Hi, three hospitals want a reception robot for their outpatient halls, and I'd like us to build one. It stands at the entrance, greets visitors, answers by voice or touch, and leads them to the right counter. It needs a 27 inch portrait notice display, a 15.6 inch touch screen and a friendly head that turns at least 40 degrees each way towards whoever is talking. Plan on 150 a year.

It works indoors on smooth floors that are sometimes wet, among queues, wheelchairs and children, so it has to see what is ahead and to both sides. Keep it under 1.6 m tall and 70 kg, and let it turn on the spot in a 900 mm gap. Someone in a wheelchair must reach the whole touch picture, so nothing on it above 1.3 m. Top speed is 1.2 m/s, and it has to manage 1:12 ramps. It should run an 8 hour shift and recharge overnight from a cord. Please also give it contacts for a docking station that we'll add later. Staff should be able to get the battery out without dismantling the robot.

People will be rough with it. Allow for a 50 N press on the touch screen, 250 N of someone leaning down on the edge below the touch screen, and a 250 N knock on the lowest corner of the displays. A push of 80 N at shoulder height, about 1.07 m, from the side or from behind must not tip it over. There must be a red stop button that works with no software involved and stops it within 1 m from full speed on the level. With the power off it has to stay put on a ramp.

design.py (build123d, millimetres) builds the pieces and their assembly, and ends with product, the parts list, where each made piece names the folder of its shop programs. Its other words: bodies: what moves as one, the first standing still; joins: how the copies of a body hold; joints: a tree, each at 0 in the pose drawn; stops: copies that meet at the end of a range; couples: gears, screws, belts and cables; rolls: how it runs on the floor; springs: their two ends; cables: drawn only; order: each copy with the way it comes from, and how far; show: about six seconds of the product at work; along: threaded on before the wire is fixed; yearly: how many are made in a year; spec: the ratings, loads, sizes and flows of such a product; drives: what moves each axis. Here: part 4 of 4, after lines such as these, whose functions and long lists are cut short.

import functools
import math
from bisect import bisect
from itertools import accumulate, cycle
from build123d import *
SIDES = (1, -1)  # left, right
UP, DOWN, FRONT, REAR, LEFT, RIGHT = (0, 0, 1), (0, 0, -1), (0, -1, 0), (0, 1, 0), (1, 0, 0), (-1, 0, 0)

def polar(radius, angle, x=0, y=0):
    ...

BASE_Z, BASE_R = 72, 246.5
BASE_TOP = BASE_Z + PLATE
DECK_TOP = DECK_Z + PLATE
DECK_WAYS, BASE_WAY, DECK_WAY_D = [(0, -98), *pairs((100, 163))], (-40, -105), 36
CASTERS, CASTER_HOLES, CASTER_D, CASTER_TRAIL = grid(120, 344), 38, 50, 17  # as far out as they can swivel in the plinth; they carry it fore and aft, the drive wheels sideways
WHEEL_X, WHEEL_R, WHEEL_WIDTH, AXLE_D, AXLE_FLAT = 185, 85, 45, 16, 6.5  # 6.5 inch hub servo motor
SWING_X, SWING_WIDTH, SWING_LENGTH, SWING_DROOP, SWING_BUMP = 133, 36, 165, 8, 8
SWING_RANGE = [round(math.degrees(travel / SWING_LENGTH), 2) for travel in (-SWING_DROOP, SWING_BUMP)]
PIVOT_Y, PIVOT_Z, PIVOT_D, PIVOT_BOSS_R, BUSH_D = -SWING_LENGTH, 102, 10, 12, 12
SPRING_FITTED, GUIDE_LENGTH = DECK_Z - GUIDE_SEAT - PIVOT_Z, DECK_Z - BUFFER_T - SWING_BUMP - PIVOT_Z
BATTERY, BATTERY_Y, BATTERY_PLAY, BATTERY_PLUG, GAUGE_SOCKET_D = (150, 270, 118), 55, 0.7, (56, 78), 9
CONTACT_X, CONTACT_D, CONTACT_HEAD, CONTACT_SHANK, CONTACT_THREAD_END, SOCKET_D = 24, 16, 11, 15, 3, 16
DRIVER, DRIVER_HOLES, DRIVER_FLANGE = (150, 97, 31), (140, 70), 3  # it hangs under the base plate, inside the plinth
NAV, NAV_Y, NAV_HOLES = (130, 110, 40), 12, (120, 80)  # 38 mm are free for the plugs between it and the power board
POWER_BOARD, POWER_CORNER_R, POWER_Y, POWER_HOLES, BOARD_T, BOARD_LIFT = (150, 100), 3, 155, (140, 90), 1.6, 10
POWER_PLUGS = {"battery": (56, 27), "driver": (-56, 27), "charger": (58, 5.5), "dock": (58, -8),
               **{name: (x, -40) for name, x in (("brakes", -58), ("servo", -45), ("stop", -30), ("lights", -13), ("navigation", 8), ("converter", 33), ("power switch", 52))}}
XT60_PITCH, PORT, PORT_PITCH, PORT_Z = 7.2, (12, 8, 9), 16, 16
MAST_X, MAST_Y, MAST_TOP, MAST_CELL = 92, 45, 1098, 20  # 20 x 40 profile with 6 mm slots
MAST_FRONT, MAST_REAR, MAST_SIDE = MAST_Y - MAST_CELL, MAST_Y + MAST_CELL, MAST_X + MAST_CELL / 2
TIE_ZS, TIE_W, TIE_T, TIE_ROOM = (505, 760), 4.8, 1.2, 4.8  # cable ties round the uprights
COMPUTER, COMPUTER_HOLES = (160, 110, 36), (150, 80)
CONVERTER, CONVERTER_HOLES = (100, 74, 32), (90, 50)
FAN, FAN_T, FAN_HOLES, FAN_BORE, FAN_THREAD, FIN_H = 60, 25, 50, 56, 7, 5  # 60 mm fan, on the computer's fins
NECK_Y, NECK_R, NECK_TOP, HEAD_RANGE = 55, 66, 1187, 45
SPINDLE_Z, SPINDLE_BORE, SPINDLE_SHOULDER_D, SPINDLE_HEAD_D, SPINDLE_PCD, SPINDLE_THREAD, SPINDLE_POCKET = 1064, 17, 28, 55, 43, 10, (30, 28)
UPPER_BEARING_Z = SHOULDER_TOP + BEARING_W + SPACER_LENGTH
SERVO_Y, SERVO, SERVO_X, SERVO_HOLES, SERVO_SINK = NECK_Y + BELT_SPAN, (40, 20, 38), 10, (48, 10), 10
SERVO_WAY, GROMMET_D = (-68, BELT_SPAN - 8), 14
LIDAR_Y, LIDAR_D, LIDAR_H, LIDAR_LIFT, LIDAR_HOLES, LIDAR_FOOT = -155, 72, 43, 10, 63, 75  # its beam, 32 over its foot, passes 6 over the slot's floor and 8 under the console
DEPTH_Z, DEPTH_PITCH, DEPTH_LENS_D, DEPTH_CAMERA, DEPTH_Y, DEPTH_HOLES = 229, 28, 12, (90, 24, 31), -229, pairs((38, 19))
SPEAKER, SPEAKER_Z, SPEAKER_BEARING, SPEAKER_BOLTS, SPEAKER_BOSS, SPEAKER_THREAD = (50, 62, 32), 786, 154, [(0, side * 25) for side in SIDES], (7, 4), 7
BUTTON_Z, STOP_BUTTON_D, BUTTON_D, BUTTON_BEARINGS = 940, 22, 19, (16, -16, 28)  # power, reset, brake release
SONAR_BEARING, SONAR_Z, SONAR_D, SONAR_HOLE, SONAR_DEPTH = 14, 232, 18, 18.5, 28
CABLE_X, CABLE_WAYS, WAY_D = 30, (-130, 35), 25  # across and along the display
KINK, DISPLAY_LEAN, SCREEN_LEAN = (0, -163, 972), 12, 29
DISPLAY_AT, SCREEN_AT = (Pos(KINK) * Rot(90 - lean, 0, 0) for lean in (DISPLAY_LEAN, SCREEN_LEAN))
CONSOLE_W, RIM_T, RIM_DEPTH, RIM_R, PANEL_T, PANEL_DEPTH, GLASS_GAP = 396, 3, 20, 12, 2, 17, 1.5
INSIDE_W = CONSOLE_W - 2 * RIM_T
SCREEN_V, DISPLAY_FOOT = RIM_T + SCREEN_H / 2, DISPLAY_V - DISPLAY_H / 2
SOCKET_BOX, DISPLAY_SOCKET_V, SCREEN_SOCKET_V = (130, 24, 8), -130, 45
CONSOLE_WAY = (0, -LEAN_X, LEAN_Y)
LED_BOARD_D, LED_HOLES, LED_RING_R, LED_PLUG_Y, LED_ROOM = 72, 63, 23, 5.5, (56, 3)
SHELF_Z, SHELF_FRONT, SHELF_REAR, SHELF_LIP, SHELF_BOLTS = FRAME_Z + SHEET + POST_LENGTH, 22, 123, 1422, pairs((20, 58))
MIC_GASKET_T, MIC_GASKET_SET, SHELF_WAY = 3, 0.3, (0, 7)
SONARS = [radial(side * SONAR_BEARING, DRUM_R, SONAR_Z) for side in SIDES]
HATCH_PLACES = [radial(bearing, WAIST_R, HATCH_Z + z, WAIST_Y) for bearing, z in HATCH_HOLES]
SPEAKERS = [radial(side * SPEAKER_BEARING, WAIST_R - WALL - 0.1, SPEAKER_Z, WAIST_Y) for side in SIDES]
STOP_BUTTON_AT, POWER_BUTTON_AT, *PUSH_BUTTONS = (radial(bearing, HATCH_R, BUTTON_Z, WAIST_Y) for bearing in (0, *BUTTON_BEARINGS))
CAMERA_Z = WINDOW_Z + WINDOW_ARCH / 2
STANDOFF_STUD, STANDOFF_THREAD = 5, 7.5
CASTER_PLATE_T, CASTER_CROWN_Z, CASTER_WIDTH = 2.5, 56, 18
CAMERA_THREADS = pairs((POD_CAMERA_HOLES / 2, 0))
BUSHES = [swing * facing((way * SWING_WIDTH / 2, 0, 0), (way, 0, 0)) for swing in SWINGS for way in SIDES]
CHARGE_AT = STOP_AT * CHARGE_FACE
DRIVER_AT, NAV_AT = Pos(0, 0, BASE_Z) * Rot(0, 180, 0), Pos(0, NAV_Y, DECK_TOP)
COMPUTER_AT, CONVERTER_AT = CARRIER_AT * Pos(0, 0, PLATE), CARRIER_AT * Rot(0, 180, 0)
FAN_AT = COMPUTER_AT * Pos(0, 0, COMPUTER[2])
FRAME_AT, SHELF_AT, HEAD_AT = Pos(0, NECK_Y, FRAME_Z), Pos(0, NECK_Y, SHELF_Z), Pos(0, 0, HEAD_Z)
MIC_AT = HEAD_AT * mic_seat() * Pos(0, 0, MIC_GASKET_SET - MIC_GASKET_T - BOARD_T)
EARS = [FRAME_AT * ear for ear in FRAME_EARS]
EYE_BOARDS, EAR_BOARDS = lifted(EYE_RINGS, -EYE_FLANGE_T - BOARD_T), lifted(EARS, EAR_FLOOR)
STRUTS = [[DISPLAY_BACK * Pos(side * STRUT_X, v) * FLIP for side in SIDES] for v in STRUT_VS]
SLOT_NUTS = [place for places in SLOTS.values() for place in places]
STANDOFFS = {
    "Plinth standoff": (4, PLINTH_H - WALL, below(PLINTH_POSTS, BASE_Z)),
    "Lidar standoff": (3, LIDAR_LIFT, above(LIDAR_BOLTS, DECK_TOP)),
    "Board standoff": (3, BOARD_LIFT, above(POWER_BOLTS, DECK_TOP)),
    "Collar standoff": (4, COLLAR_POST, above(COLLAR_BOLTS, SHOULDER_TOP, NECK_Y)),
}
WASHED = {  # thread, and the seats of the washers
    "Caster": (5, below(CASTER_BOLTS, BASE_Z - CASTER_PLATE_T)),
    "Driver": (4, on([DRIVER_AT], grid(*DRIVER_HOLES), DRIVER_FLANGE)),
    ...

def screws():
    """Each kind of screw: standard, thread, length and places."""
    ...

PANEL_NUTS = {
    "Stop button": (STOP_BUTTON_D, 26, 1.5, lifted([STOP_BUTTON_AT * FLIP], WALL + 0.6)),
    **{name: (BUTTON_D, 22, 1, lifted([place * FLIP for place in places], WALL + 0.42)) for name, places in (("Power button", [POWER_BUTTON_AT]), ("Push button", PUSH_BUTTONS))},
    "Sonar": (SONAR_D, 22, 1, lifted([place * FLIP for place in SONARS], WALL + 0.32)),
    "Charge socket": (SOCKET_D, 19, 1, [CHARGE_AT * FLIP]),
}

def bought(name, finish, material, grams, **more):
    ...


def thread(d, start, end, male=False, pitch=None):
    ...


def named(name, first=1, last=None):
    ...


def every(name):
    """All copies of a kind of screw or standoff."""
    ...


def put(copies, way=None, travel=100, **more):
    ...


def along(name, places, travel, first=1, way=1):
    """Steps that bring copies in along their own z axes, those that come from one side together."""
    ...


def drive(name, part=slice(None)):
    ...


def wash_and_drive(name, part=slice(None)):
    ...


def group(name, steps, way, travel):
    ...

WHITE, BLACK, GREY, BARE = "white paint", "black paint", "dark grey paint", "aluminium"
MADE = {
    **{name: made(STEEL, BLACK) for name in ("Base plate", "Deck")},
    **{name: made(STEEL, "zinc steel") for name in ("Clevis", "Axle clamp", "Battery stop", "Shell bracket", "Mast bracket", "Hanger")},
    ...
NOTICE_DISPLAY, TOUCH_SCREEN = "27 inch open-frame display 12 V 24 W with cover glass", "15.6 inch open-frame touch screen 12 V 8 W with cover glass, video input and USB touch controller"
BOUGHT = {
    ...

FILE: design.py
    "Touch screen panel": bought(TOUCH_SCREEN, "#bcd2f8 plastic", "glass", 500),
    "Pod camera": bought("face camera bar 5 V 2 W with wide-angle, 13 MP and infrared lenses, USB", "#4a5468 plastic", "ABS", 60, threads=[thread(3, [x, y, 0], [x, y, 7]) for x, y in CAMERA_THREADS]),
    "Microphone gasket": bought("acoustic foam gasket for the microphone bar, adhesive on both faces", "black rubber", "foam", 0.7),
    "Microphone bar": bought("linear four-microphone array 5 V 1 W, USB", "green", "FR4", 7),
    **{name: bought(f"hexagon standoff M{d} x {length}, male and female", "brass", "brass", round(length * d * d / 45, 1),
                    threads=[thread(d, [0, 0, 0], [0, 0, -STANDOFF_STUD], True), thread(d, [0, 0, length], [0, 0, length - STANDOFF_THREAD])]) for name, (d, length, _) in STANDOFFS.items()},
}


def side_steps(k, side):
    """One swing arm with its hub motor."""
    out = (side, 0, 0)
    return [
        *group(f"swing arm {k}", [put(f"Swing arm-{k}"), *along("Bush", BUSHES[2 * k - 2:2 * k], 20, 2 * k - 1)], UP, 60),
        put(f"Pivot pin-{k}", out, 110),
        put(f"Pivot clip-{k}", UP, 30),
        put([f"Hub motor stator-{k}", f"Hub motor rotor-{k}", f"Tyre-{k}"], DOWN, 130),
        put(f"Axle clamp-{k}", DOWN, 40),
    ]


def torso_steps(k, name, side):
    """One torso shell with its speaker and its arm."""
    inward = tuple(-SPEAKERS[k - 1].z_axis.direction)
    return [
        put(f"{name} torso-1"),
        *along("Hatch insert", HATCH_PLACES[2 * k - 2:2 * k], 10, 2 * k - 1),
        *group(f"speaker {k}", [put(f"Speaker-{k}"), *along("Speaker gasket", SPEAKERS[k - 1:k], 15, k)], inward, 30),
        *drive("Speaker screw", slice(2 * k - 2, 2 * k)),
        *group(f"{name.lower()} arm", [put(f"{name} arm-1"), put(f"{name} arm strip-1", (side, 0, 0), 15)], (side, 0, 0), 120),
        *drive("Arm screw", slice(k - 1, k)),
    ]


def panel_steps(name):
    """Through the panel from outside, then the nut from inside."""
    places = PANEL_NUTS[name][-1]
    return [*along(name, places, 50, way=-1), *along(f"{name} nut", places, 50)]


def order():
    screen_way = tuple(SCREEN_AT.z_axis.direction)
    return [
        put("Base plate-1"),
        *[put([f"Caster plate-{k}", f"Caster fork-{k}", f"Caster wheel-{k}"], DOWN, 30) for k in range(1, 5)], *wash_and_drive("Caster"),
        put(named("Clevis", 1, 2) + named("Buffer", 1, 2), UP, 30), *drive("Clevis screw"),
        *side_steps(1, 1), *side_steps(2, -1), *drive("Axle clamp screw"), put("Twist beam-1", UP, 80), *drive("Twist beam screw"),
        put("Motor driver-1", DOWN, 80), *wash_and_drive("Driver"),
        put("Chassis grommet-1", UP, 15), put(named("Shell bracket", 1, 5), UP, 150), *drive("Base bracket screw"),
        *[step for k in (1, 2) for step in group(f"strap {k}", [put(f"Battery strap-{k}"), put(f"Battery pad-{k}", DOWN, 130)], UP, 150)], *drive("Strap screw"),
        put("Battery-1", REAR, 350),
        *group("battery stop", [
            put("Charge plate-1"), put(["Charge socket-1", *named("Charge contact", 1, 2)], REAR, 25), put(["Charge socket nut-1", *named("Contact nut", 1, 2)], FRONT, 20),
            put("Battery stop-1", FRONT, 30), *drive("Charge plate screw")], REAR, 80), *drive("Battery stop screw"),
        put([copy for name in ("Post", "Pillar", "Wheel spring") for copy in named(name, 1, 2)], UP, 130), *drive("Base post screw"),
        *group("deck", [
            put("Deck-1"), put(named("Chassis grommet", 2, 4), UP, 15), put(named("Post", 3, 6), UP, 20), *drive("Upper post screw"),
            put(named("Spring guide", 1, 2), DOWN, 20), *drive("Spring guide screw"), put(named("Buffer", 3, 4), DOWN, 20),
            put(["Depth camera-1", "Navigation computer-1", *named("Shell bracket", 6, 13)], UP, 140), *drive("Deck bracket screw"), *drive("Depth camera screw"), *drive("Navigation computer screw"),
            *drive("Lidar standoff"), *drive("Board standoff"), put(["Lidar-1", "Power board-1"], UP, 140), *drive("Lidar screw"), *drive("Power board screw")], UP, 130), *drive("Deck screw"),
        put(named("Upright", 1, 2), UP, 280), *drive("Upright screw"),
        put(named("Slot nut", 1, len(SLOT_NUTS)), UP, 900),
        put(named("Mast bracket", 1, 2), UP, 140), *drive("Mast foot screw"), *drive("Mast bracket screw"),
        put(named("Hanger", 1, 2), FRONT, 60), *wash_and_drive("Hanger"),
        put(named("Cable tie", 1, 4), in_place="tied"),
        *group("neck", [
            put("Neck housing-1"), *group("spindle", [put("Neck spindle-1"), put("Stop pin-1", DOWN, 15)], UP, 120),
            # with the spindle's head on the press table, the upper bearing is pushed home by its inner ring alone; the lower one slides on by hand
            put(["Neck bearing outer ring-2", "Neck bearing inner ring-2"], DOWN, 120), put(["Inner spacer-1", "Bearing spacer-1"], DOWN, 110),
            put(["Neck bearing outer ring-1", "Neck bearing inner ring-1"], DOWN, 60), put("Circlip-1", DOWN, 40),
            put("Shoulder plate-1", DOWN, 40), *drive("Neck housing screw"),
            *group("servo", [put("Servo plate-1"), put(["Neck servo-1", "Neck servo output-1"], UP, 40), *drive("Servo screw")], DOWN, 60), *drive("Servo plate screw"), put("Shoulder grommet-1", UP, 15),
            put(["Spindle pulley-1", "Servo pulley-1"], DOWN, 30), *drive("Pulley set screw"),
            put("Belt-1", in_place="wound"),  # an endless belt, slipped over the flanges with the servo slid in
            *drive("Collar standoff")], UP, 60), *drive("Shoulder screw"),
        *group("drum", [put("Drum front-1"), put("Camera bezel-1", FRONT, 20), put("Slot floor-1", UP, 110), put("Slot wall-1", UP, 110), put("Slot roof-1", UP, 60)], UP, 280), *drive("Slot screw"), *drive("Drum screw"),
        *group("skirt", [
            put("Skirt floor-1"), put("Left skirt-1", LEFT, 270), put("Front backing-1", RIGHT, 30), put("Rear backing-1", RIGHT, 30), put("Right skirt-1", RIGHT, 270), put("Waist band-1", UP, 30)], UP, 920), *wash_and_drive("Skirt floor"),
        *group("torso", [
            {"group": "left torso", "steps": torso_steps(1, "Left", 1)}, put("@left torso"), put(["Chest backing-1", "Nape backing-1"], RIGHT, 30),
            *group("right torso", torso_steps(2, "Right", -1), RIGHT, 30)], UP, 500), *drive("Waist screw"),
        put("Neck collar-1", UP, 70), *drive("Collar screw"),
        *group("console", [
            put("Display back-1"), put(named("Stud", 1, 4), CONSOLE_WAY, 20), put("Display rim-1", CONSOLE_WAY, 30),
            *group("screen housing", [put("Screen rim-1"), put("Screen back-1", screen_way, 30)], tuple(SCREEN_AT.y_axis.direction), 30),
            put("Band rib-1", CONSOLE_WAY, 30), put("Console band-1", CONSOLE_WAY, 20),
            *[put(f"{name}-{k}", way, 20) for name in ("Lower cheek", "Upper cheek") for k, way in ((1, LEFT), (2, RIGHT))],
            put(["Notice display-1", "Notice display panel-1"], CONSOLE_WAY, 40), *wash_and_drive("Display"),
            put(["Touch screen-1", "Touch screen panel-1"], screen_way, 40), *wash_and_drive("Screen"),
            *along("Upper strut", STRUTS[0], 30), *along("Lower strut", STRUTS[1], 30)], CONSOLE_WAY, 340),
        *along("Strut washer", WASHED["Strut"][1][:2], 240), *along("Strut screw", WASHED["Strut"][1][:2], 240), *wash_and_drive("Strut", slice(2, 4)),
        *group("computer plate", [
            put("Computer plate-1"), put("Speech computer-1", REAR, 30), put("Converter-1", FRONT, 30), *drive("Computer screw"), put("Fan-1", REAR, 30), *drive("Fan screw")], REAR, 200), *drive("Computer plate screw"),
        *group("hatch", [put("Hatch-1"), *panel_steps("Stop button"), *panel_steps("Power button"), *panel_steps("Push button")], REAR, 70), *drive("Hatch screw"),
        *group("drum cover", [put("Drum cover-1"), *panel_steps("Sonar")], REAR, 60), *drive("Cover screw"),
        *drive("Plinth standoff"), put("Plinth-1", DOWN, 90), *drive("Plinth screw"),
        *group("head", [
            put("Head frame-1"),
            *group("visor", [put("Visor-1"), put(named("Eye ring", 1, 2), REAR, 20), put(named("Eye lens", 1, 2), FRONT, 30), put(named("LED board", 1, 2), REAR, 20), *drive("Eye screw")], FRONT, 40), *drive("Visor screw"),
            *along("Ear ring", EARS, 20), *along("LED board", EARS, 30, 3), *drive("Ear screw"), *along("Ear lens", EARS, 20),
            put(named("Post", 7, 8), UP, 140), *drive("Head post screw"),
            put("Lower head-1", DOWN, 110), *drive("Lower head screw")], UP, 70), *drive("Spindle screw"),
        *group("shelf", [put("Head shelf-1"), put("Shelf grommet-1", UP, 15), put("Pod camera-1", FRONT, 20), *drive("Pod camera screw")], UP, 30), *drive("Shelf screw"),
        *group("crown", [put("Upper head-1"), put("Pod window-1", FRONT, 20), *[put(f"Microphone {name}-1", tuple(-MIC_AT.z_axis.direction), 15) for name in ("gasket", "bar")]], UP, 170), *drive("Crown screw"),
    ]


def joined(how, *couples):
    return [[a, b, how] for a, b in couples]


NAMES = ("left", "right")
RED = "red rubber"


def cable(d, *corners, finish="black rubber"):
    """Straight runs with bends of 3.3 diameters. A corner is a point on the chassis, or a body's name and a point."""
    bodies, points = zip(*[(c[0], Vector(c[1])) if len(c) == 2 else ("chassis", Vector(c)) for c in corners])
    ways = [(b - a).normalized() for a, b in zip(points, points[1:])]
    marks = [(bodies[0], points[0], ways[0])]
    for body, point, before, after in zip(bodies[1:], points[1:], ways, ways[1:]):
        reach = max(3.3 * d * math.tan(math.radians(before.get_angle(after) / 2)), 2)
        marks += [(body, point - before * reach, before), (body, point + after * reach, after)]
    marks.append((bodies[-1], points[-1], ways[-1]))
    return {"d": d, "finish": finish, "through": [[body, [round(v, 2) for v in point], [round(v, 4) for v in way]] for body, point, way in marks]}


def point(place, x=0, y=0, z=0):
    return tuple((place * Pos(x, y, z)).position)


def port(unit, size, x, end, out):
    """The floor of the socket at x in one end of a box, and a point that far out from the box."""
    return [point(unit, x * unit.x_axis.direction.X, end * (size[1] / 2 + away), PORT_Z) for away in (-PORT[1] / 2, out)]


def plug(name, rise, shift=0):
    """A plug on the power board, and a point that far over the board."""
    x, y = POWER_PLUGS[name]
    return [(x, POWER_Y + y + shift, DECK_TOP + BOARD_LIFT + BOARD_T + z) for z in (0, rise)]


def light_plug(board, way, out):
    """The input (1) or the output (-1) on the back of an LED board, and a point that far behind it."""
    return [("head", point(board, 0, way * LED_PLUG_Y, -z)) for z in (0, out)]


def console_lead(x, v, depth):
    """From the mast through the torso to a display's sockets."""
    return [point(DISPLAY_AT, x, v, -z) for z in (150, depth)]


def button_link(first, first_depth, second):
    """A short lead from the terminals of one button to the next."""
    return [point(first, 0, -6, -z) for z in (first_depth, 56)] + [point(second, 0, -6, -z) for z in (56, 32)]


def up_the_mast(side, y):
    """Along the outer side of an upright, under its cable ties."""
    return [(side * (MAST_SIDE + out), MAST_REAR + back, z) for out, back, z in ((-10, y / 2, 375), (5, y / 2 - 12, 420), (TIE_ROOM / 2, y - MAST_REAR, 480), (TIE_ROOM / 2, y - MAST_REAR, 850), (5, y / 3, 900))]


def through_neck(angle, top):
    """Up the spindle's bore, where the lead is free to twist."""
    x, y = polar(4, angle, 0, NECK_Y)
    return [(x, y, SPINDLE_Z - 50), ("head", (x, y, top))]


def cables():
    driver, nav, computer, converter = (functools.partial(port, *unit) for unit in ((DRIVER_AT, DRIVER), (NAV_AT, NAV), (COMPUTER_AT, COMPUTER), (CONVERTER_AT, CONVERTER)))
    pack_x, pack_y, pack_z = BATTERY_PLUG[0], BATTERY_Y + BATTERY[1] / 2, BASE_TOP + BATTERY_PLUG[1]
    poles = [(way, way * XT60_PITCH / 2, finish) for way, finish in zip(SIDES, (RED, "black rubber"))]
    way_x, way_y = BASE_WAY
    lights = [EAR_BOARDS[0], *EYE_BOARDS, EAR_BOARDS[1]]
    notice_depth, touch_depth = PANEL_DEPTH + SOCKET_BOX[2], 37.3
    servo_x, servo_y, servo_z = SERVO_WAY[0], NECK_Y + SERVO_WAY[1], MAST_TOP + 22

    def to_servo(shift):
        return [(servo_x, servo_y + shift, z) for z in (1050, servo_z)] + [(SERVO_X - SERVO[0] / 2, SERVO_Y + 2 * shift, servo_z)]

    return [
        # in the drum
        *[cable(4.2, (pack_x, pack_y - 6, pack_z + s), (pack_x, pack_y + 18, pack_z + s), (97 - s, pack_y + 18, pack_z + s), (97 - s, 168 + s, pack_z + s), (97 - s, 168 + s, 263), *plug("battery", 43.4, s)[::-1], finish=finish) for _, s, finish in poles],
        cable(3, *[(-pack_x, pack_y + y, pack_z) for y in (-6, 18)], (-95, pack_y + 18, pack_z), (-95, 171, pack_z), (-95, 171, 250), (-70, 135, 250), (-24, 107, 250), *nav(-24, 1, 40)[::-1]),
        *[cable(4.2, *plug("driver", 43.4, s), (-107, 166 + s, 263), (-107, 166 + s, 170 - s), (-107, way_y, 170 - s), (way_x - 3 * way, way_y, 170 - s), *driver(way_x - 3 * way, -1, -way_y - DRIVER[1] / 2)[::-1], finish=finish) for way, s, finish in poles],
        cable(4, *plug("brakes", 50), *[(-94, 156, z) for z in (270, 182)], (-107, 130, 182), (-107, way_y + 6, 182), *[(way_x - 9, way_y + 6, z) for z in (182, BASE_Z - PORT_Z)], *driver(-56, -1, 30)[::-1]),
        *[cable(6, ("swing frame", (side * (WHEEL_X - 20), 0, WHEEL_R)), ("swing frame", (side * 91, 0, WHEEL_R)), (side * 91, 0, 38), (side * 91, 70, BASE_Z - PORT_Z), *driver(side * 40, 1, 21.5)[::-1]) for side in SIDES],
        cable(4, *driver(-24, -1, 20), *[(way_x + 9, way_y + 6, z) for z in (BASE_Z - PORT_Z, 140)], (8, -98, 185), *nav(8, -1, 55)[::-1]),
        cable(3.5, (0, LIDAR_Y + LIDAR_D / 2, 227), (0, -105, 227), *nav(-8, -1, 40)[::-1]),
        cable(3.5, (-24, DEPTH_Y + DEPTH_CAMERA[1] / 2, 214), (-24, -112, 214), *nav(-24, -1, 40)[::-1]),
        cable(5, *plug("navigation", 60), (24, 85, 290), (24, 107, 255), *nav(24, 1, 40)[::-1]),
        *[cable(3, *[point(place, z=-SONAR_DEPTH - z) for z in (0, 14)], (side * 79, 196, SONAR_Z), (side * 79, 107, SONAR_Z), *nav(side * 40, 1, 40)[::-1]) for place, side in zip(SONARS, SIDES)],
        cable(5, point(CHARGE_AT, z=-8), point(CHARGE_AT, z=-28), (0, 205, 180), (40, 222, 180), (106, 205, 180), (108, 165, 180), (108, 165, 280), *plug("charger", 60.4)[::-1]),
        *[cable(2.8, *[point(CHARGE_AT, side * CONTACT_X, 0, z) for z in (-9, -26)], (side * CONTACT_X, 207.7, 191 + 2 * side), (99, 200, 191 + 2 * side), *[(99 + 2 * side, 153, z) for z in (191 + 2 * side, 262)], *plug("dock", 42.4, 2.5 * side)[::-1], finish=finish)
          for side, _, finish in poles],
        # up the mast
        cable(6, *plug("converter", 150), *converter(24, -1, 70)[::-1]),
        cable(5, *nav(-8, 1, 40), (-8, 107, 290), (-56, 86, 400), *computer(-56, -1, 120)[::-1], finish="blue rubber"),
        cable(5, *converter(8, -1, 73), *computer(8, -1, 55)[::-1]),
        cable(4.5, *plug("stop", 70), (-92, 100, 320), *up_the_mast(-1, 52), (-60, 135, BUTTON_Z), *[point(STOP_BUTTON_AT, z=-z) for z in (70, 42)]),
        cable(4, *plug("power switch", 50), (92, 100, 320), *up_the_mast(1, 52), (70, 130, BUTTON_Z), *[point(POWER_BUTTON_AT, z=-z) for z in (60, 32)]),
        cable(3, *button_link(STOP_BUTTON_AT, 42, PUSH_BUTTONS[0])),
        cable(3, *button_link(POWER_BUTTON_AT, 32, PUSH_BUTTONS[1])),
        cable(3.5, *plug("servo", 60), (-88, 110, 315), *up_the_mast(-1, 45), *to_servo(-2)),
        # to the displays, speakers, fan and servo
        cable(6, *computer(40, -1, 60), (40, 10, 736), *console_lead(CABLE_X, CABLE_WAYS[0], notice_depth)),
        cable(4.5, *converter(-24, -1, 55), (-24, 0, 759), *console_lead(-CABLE_X, CABLE_WAYS[0], notice_depth)),
        cable(6, *computer(40, 1, 66), *console_lead(CABLE_X + 4, CABLE_WAYS[1], touch_depth)),
        cable(3.5, *computer(24, 1, 66), *console_lead(CABLE_X - 4, CABLE_WAYS[1], touch_depth)),  # its touch controller's USB
        cable(4.5, *converter(-24, 1, 80), *console_lead(-CABLE_X, CABLE_WAYS[1], touch_depth)),  # and its 12 V
        *[cable(3, *computer(x, -1, 46), (x, -10, 750), *[point(box, z=-SPEAKER_BOSS[1] - SPEAKER[2] - z) for z in (30, 0)]) for x, box in zip((56, -40), SPEAKERS)],
        cable(3, *computer(-8, -1, 30), *[point(FAN_AT, 8, -FAN / 2 - y, FAN_T / 2) for y in (55, 0)]),
        cable(3.5, *computer(-56, 1, 60), *to_servo(2)),
        # through the neck
        cable(3.5, *computer(-8, 1, 55), *through_neck(210, 1290), *[("head", p) for p in ((-58, 48, 1330), (-58, 48, CAMERA_Z), (0, 48, CAMERA_Z), (0, SHELF_FRONT, CAMERA_Z))]),
        cable(3.5, *computer(8, 1, 55), *through_neck(90, 1290), *[("head", p) for p in (*(point(SHELF_AT, *SHELF_WAY, z) for z in (-20, 30)), (24, 42, 1422), (24, 28, 1432), point(MIC_AT, 24))]),
        cable(3, *plug("lights", 85), (-84, 96, 330), *up_the_mast(-1, 38), (-60, 72, 985), *through_neck(330, 1255), *light_plug(lights[0], 1, 50)[::-1]),
        *[cable(3, *light_plug(a, -1, 30), *light_plug(b, 1, 30)[::-1]) for a, b in zip(lights, lights[1:])],
    ]


product = {
    "name": "Hospital reception and guidance robot",
    "yearly": 150,
    "pieces": {
        **{name: {"folder": name.lower().replace(" ", "_"), **piece} for name, piece in MADE.items()},
        **BOUGHT,
        **{name: {"bought": f"TAPPING {d}x{length}" if standard == "TAPPING" else f"{standard} M{d}x{length} with nylon locking patch", "finish": WHITE if name == "Slot screw" else "zinc steel"}
           for name, (standard, d, length, _) in screws().items()},
    },
    "bodies": {
        "chassis": ["Base plate-1"],
        "swing frame": [*[copy for name in ("Swing arm", "Hub motor stator", "Axle clamp") for copy in named(name, 1, 2)], "Twist beam-1", *named("Bush", 1, 4), *every("Axle clamp screw"), *every("Twist beam screw")],
        **{f"{name} wheel": [f"Hub motor rotor-{k}", f"Tyre-{k}"] for k, name in enumerate(NAMES, 1)},
        **{f"caster {part} {k}": [f"Caster {part}-{k}"] for k in range(1, 5) for part in ("fork", "wheel")},
        "servo output": ["Neck servo output-1", "Servo pulley-1", "Pulley set screw-2"],
        "head": [
            "Neck spindle-1", "Inner spacer-1", "Stop pin-1", "Circlip-1", "Spindle pulley-1", "Pulley set screw-1", "Head frame-1", "Lower head-1", "Upper head-1", "Visor-1", "Head shelf-1", "Pod camera-1", "Microphone bar-1", "Pod window-1", "Shelf grommet-1",
            *named("Post", 7, 8), *named("LED board", 1, 4), *[copy for name in ("Neck bearing inner ring", "Eye ring", "Eye lens", "Ear ring", "Ear lens") for copy in named(name, 1, 2)], "Microphone gasket-1",
            *[copy for name in ("Eye", "Visor", "Ear", "Head post", "Lower head", "Spindle", "Shelf", "Pod camera", "Crown") for copy in every(f"{name} screw")]],
    },
    "joins": [
        *joined("press", *[(f"Bush-{k}", f"Swing arm-{(k + 1) // 2}") for k in range(1, 5)], *[(stud, "Display back-1") for stud in named("Stud", 1, 4)], ("Stop pin-1", "Neck spindle-1"),
                ("Neck bearing inner ring-2", "Neck spindle-1"),  # j6; the lower inner ring slides on f7 and the outer rings into H7, and these are shut in
                *[(f"Hatch insert-{k}", "Left torso-1" if k < 3 else "Right torso-1") for k in range(1, 5)]),  # the inserts are knurled and melted in
        *joined("tie", *[(f"Cable tie-{k}", f"Upright-{(k + 1) // 2}") for k in range(1, 5)]),
        # buffers, pads and gaskets are self-adhesive; cut and moulded ABS is solvent-cemented; the formed shells are bonded to their backing strips, floor and band with gap-filling methacrylate,
        # as are bezel and arm strips; the seams are filled and painted; window, eye rings and lenses sit in clear silicone
        *joined("glue", *[(f"Buffer-{k}", "Base plate-1") for k in (1, 2)], *[(f"Buffer-{k + 2}", f"Spring guide-{k}") for k in (1, 2)], *[(f"Battery pad-{k}", f"Battery strap-{k}") for k in (1, 2)],
                *[(plate, other) for plate in ("Slot floor-1", "Slot roof-1") for other in ("Drum front-1", "Slot wall-1")],
                *[(f"{name} {shell}-1", f"{strip} backing-1") for name in ("Left", "Right") for shell, strip in (("skirt", "Front"), ("skirt", "Rear"), ("torso", "Chest"), ("torso", "Nape"))],
                ("Pod window-1", "Upper head-1"), ("Microphone gasket-1", "Upper head-1"), ("Microphone bar-1", "Microphone gasket-1"),
                ("Camera bezel-1", "Drum front-1"), ("Camera bezel-1", "Slot floor-1"), *[(f"Speaker gasket-{k}", f"Speaker-{k}") for k in (1, 2)],
                *[couple for name in ("Left", "Right") for couple in ((f"{name} skirt-1", "Skirt floor-1"), (f"{name} skirt-1", "Waist band-1"), (f"{name} arm-1", f"{name} torso-1"), (f"{name} arm strip-1", f"{name} arm-1"))],
                *[couple for k in (1, 2) for couple in ((f"Eye ring-{k}", "Visor-1"), (f"Eye lens-{k}", f"Eye ring-{k}"), (f"Ear lens-{k}", f"Ear ring-{k}"))]),
        # the console is TIG stitch welded all round its rims, dressed and powder coated as one
        *joined("weld", ("Display rim-1", "Display back-1"), ("Screen rim-1", "Screen back-1"), ("Screen rim-1", "Display back-1"), ("Console band-1", "Display rim-1"), ("Band rib-1", "Display back-1"),
                *[couple for k in (1, 2) for couple in ((f"Lower cheek-{k}", "Display rim-1"), (f"Upper cheek-{k}", "Screen rim-1"), (f"Upper cheek-{k}", f"Lower cheek-{k}"))]),
    ],

    "joints": [
        {"name": "suspension", "type": "hinge", "on": "chassis", "moves": "swing frame", "at": [SWING_X, PIVOT_Y, PIVOT_Z], "axis": LEFT, "range": SWING_RANGE},
        *[{"name": f"{name} wheel", "type": "hinge", "on": "swing frame", "moves": f"{name} wheel", "at": [side * WHEEL_X, 0, WHEEL_R], "axis": LEFT} for name, side in zip(NAMES, SIDES)],
        *[{"name": f"caster swivel {k}", "type": "hinge", "on": "chassis", "moves": f"caster fork {k}", "at": [x, y, CASTER_CROWN_Z + 3], "axis": UP} for k, (x, y) in enumerate(CASTERS, 1)],
        *[{"name": f"caster wheel {k}", "type": "hinge", "on": f"caster fork {k}", "moves": f"caster wheel {k}", "at": [x, y + CASTER_TRAIL, CASTER_D / 2], "axis": LEFT} for k, (x, y) in enumerate(CASTERS, 1)],
        # the controller's range; the pin in its arc slot stops the head 5 degrees further on
        {"name": "head pan", "type": "hinge", "on": "chassis", "moves": "head", "at": [0, NECK_Y, UPPER_BEARING_Z], "axis": UP, "range": [-HEAD_RANGE, HEAD_RANGE]},
        {"name": "neck servo", "type": "hinge", "on": "chassis", "moves": "servo output", "at": [0, SERVO_Y, MAST_TOP], "axis": UP},
    ],
    "stops": [{"joint": "suspension", "at": at, "between": [f"Swing arm-{k}", f"Buffer-{k + more}"]} for k in (1, 2) for at, more in zip(SWING_RANGE, (0, 2))],
    "couples": [{"follows": "neck servo", "drive": "head pan", "between": ["Servo pulley-1", "Spindle pulley-1"], "belt": "Belt-1"}],
    "springs": [{"copy": f"Wheel spring-{k}", "from": ["chassis", [side * SWING_X, 0, PIVOT_Z + SPRING_FITTED]], "to": ["swing frame", [side * SWING_X, 0, PIVOT_Z]]} for k, side in enumerate(SIDES, 1)],
    "drives": [
        # the driver holds the wheels to 1.2 m/s; without current the two brakes give 82 N, which hold 68 kg on a 1:12 ramp (56 N) and stop it in 1 s and 0.6 m
        *[{"joint": f"{name} wheel", "by": [f"Hub motor stator-{k}", f"Hub motor rotor-{k}"], "rated": 8, "peak": 16, "speed": 810, "brake": True} for k, name in enumerate(NAMES, 1)],
        {"joint": "head pan", "by": ["Neck servo-1", "Neck servo output-1"], "rated": 1, "peak": 3, "speed": 60},
    ],
    # Rails, all from the 25.6 V 30 Ah pack through the power board's 30 A main fuse (4 mm2 leads, XT60):
    #   logic, 25.6 V 7.5 A: relay K2, whose coil the power switch closes -> navigation computer, 12 V converter, 5 V regulator and the stop loop.
    #   stop loop, 25.6 V 3 A: the stop button's first contact -> relay K3, which the reset button (Push button-1) pulls in and which then holds itself -> the second contact.
    #     The first opens K1; either one, with no computer and no delay, disables the driver, applies the brakes and cuts the neck servo. Twisting the button out starts nothing until reset is pressed.
    #   drive, 25.6 V 30 A: relay K1 -> motor driver (4 mm2, XT60) -> each hub motor (its own cable through the axle, with phases, brake, Hall and encoder pairs).
    #     K3 fills the driver's capacitors through 10 ohms, and K1's coil hangs on that rail, so K1 closes only when they are nearly full.
    #     If the rail is shorted, a 0.3 A resettable fuse cuts the 2 A in that 5 W resistor within two seconds.
    #   brakes, 25.6 V 0.5 A: stop loop -> relay K4, which also enables the driver -> the driver's brake terminals -> both motors. The navigation computer lets K4 pull in
    #     only if it has seen the drive rail fall with K1 open and no charger is on. Holding Push button-2 lifts the brakes, even with the power off, to push the robot aside.
    #   servo, 12 V 3 A: stop loop -> regulator on the power board -> the neck servo (2.7 A at stall); its bus, with its encoder, goes to the speech computer.
    # 12 V 10 A: converter -> both displays (2 x 0.75 mm2 each) and the speech computer.
    #   5 V 2 A: regulator on the power board -> the four LED boards in a chain, dimmed to 1.2 A in all. A controller on the power board takes their colours
    #     from the navigation computer's RS-485 bus, and sends their 800 kbit/s stream at 5 V.
    #   USB, 5 V 0.5 A each: lidar, depth camera and both rear sonars on the navigation computer; touch controller, face camera and microphones on the speech computer. Ethernet links the two.
    #   charge, 29.2 V 6 A: socket and dock contacts, each behind its own blocking diode -> 10 A fuse -> pack.
    #     The navigation computer reads both inlets, the stop loop and the drive rail through dividers, and the pack's gauge and thermistor over RS-485.
    "cables": cables(),
    "rolls": {"along": FRONT, "wheels": [*[[f"{name} wheel", f"Tyre-{k}"] for k, name in enumerate(NAMES, 1)], *[[f"caster wheel {k}", f"Caster wheel-{k}"] for k in range(1, 5)]]},
    "order": order(),
    "show": [
        {"light": True, "seconds": 0.5},
        {"move": {"head pan": 45}, "seconds": 0.9},
        {"move": {"head pan": -45}, "seconds": 1.5},
        {"move": {"head pan": 0, "roll": 600}, "seconds": 2.2},
        {"move": {"head pan": 30}, "seconds": 0.9},
    ],
    "spec": {
        "size": [566, 500, 1453],
        "grams": 60000,
        "volts": 25.6, "watts": 80, "run_hours": 8,
        "loads": [{"on": "Touch screen panel-1", "newtons": 50, "way": tuple(-SCREEN_AT.z_axis.direction), "at": tuple((SCREEN_AT * Pos(0, SCREEN_V)).position)},
                  {"on": "Screen rim-1", "newtons": 250, "way": DOWN, "at": KINK},
                  {"on": "Display rim-1", "newtons": 250, "way": tuple(-DISPLAY_AT.z_axis.direction), "at": point(DISPLAY_AT, INSIDE_W / 2, DISPLAY_FOOT + RIM_R)},
                  {"on": "Left arm-1", "newtons": 80, "way": RIGHT, "at": (233, 55, 1067)},
                  {"on": "Left torso-1", "newtons": 80, "way": FRONT, "at": (20, 199, 1067)}],  # a finger on the screen; a visitor leaning on the console; a knock on its corner; a push at the shoulder, and from behind
    },
}
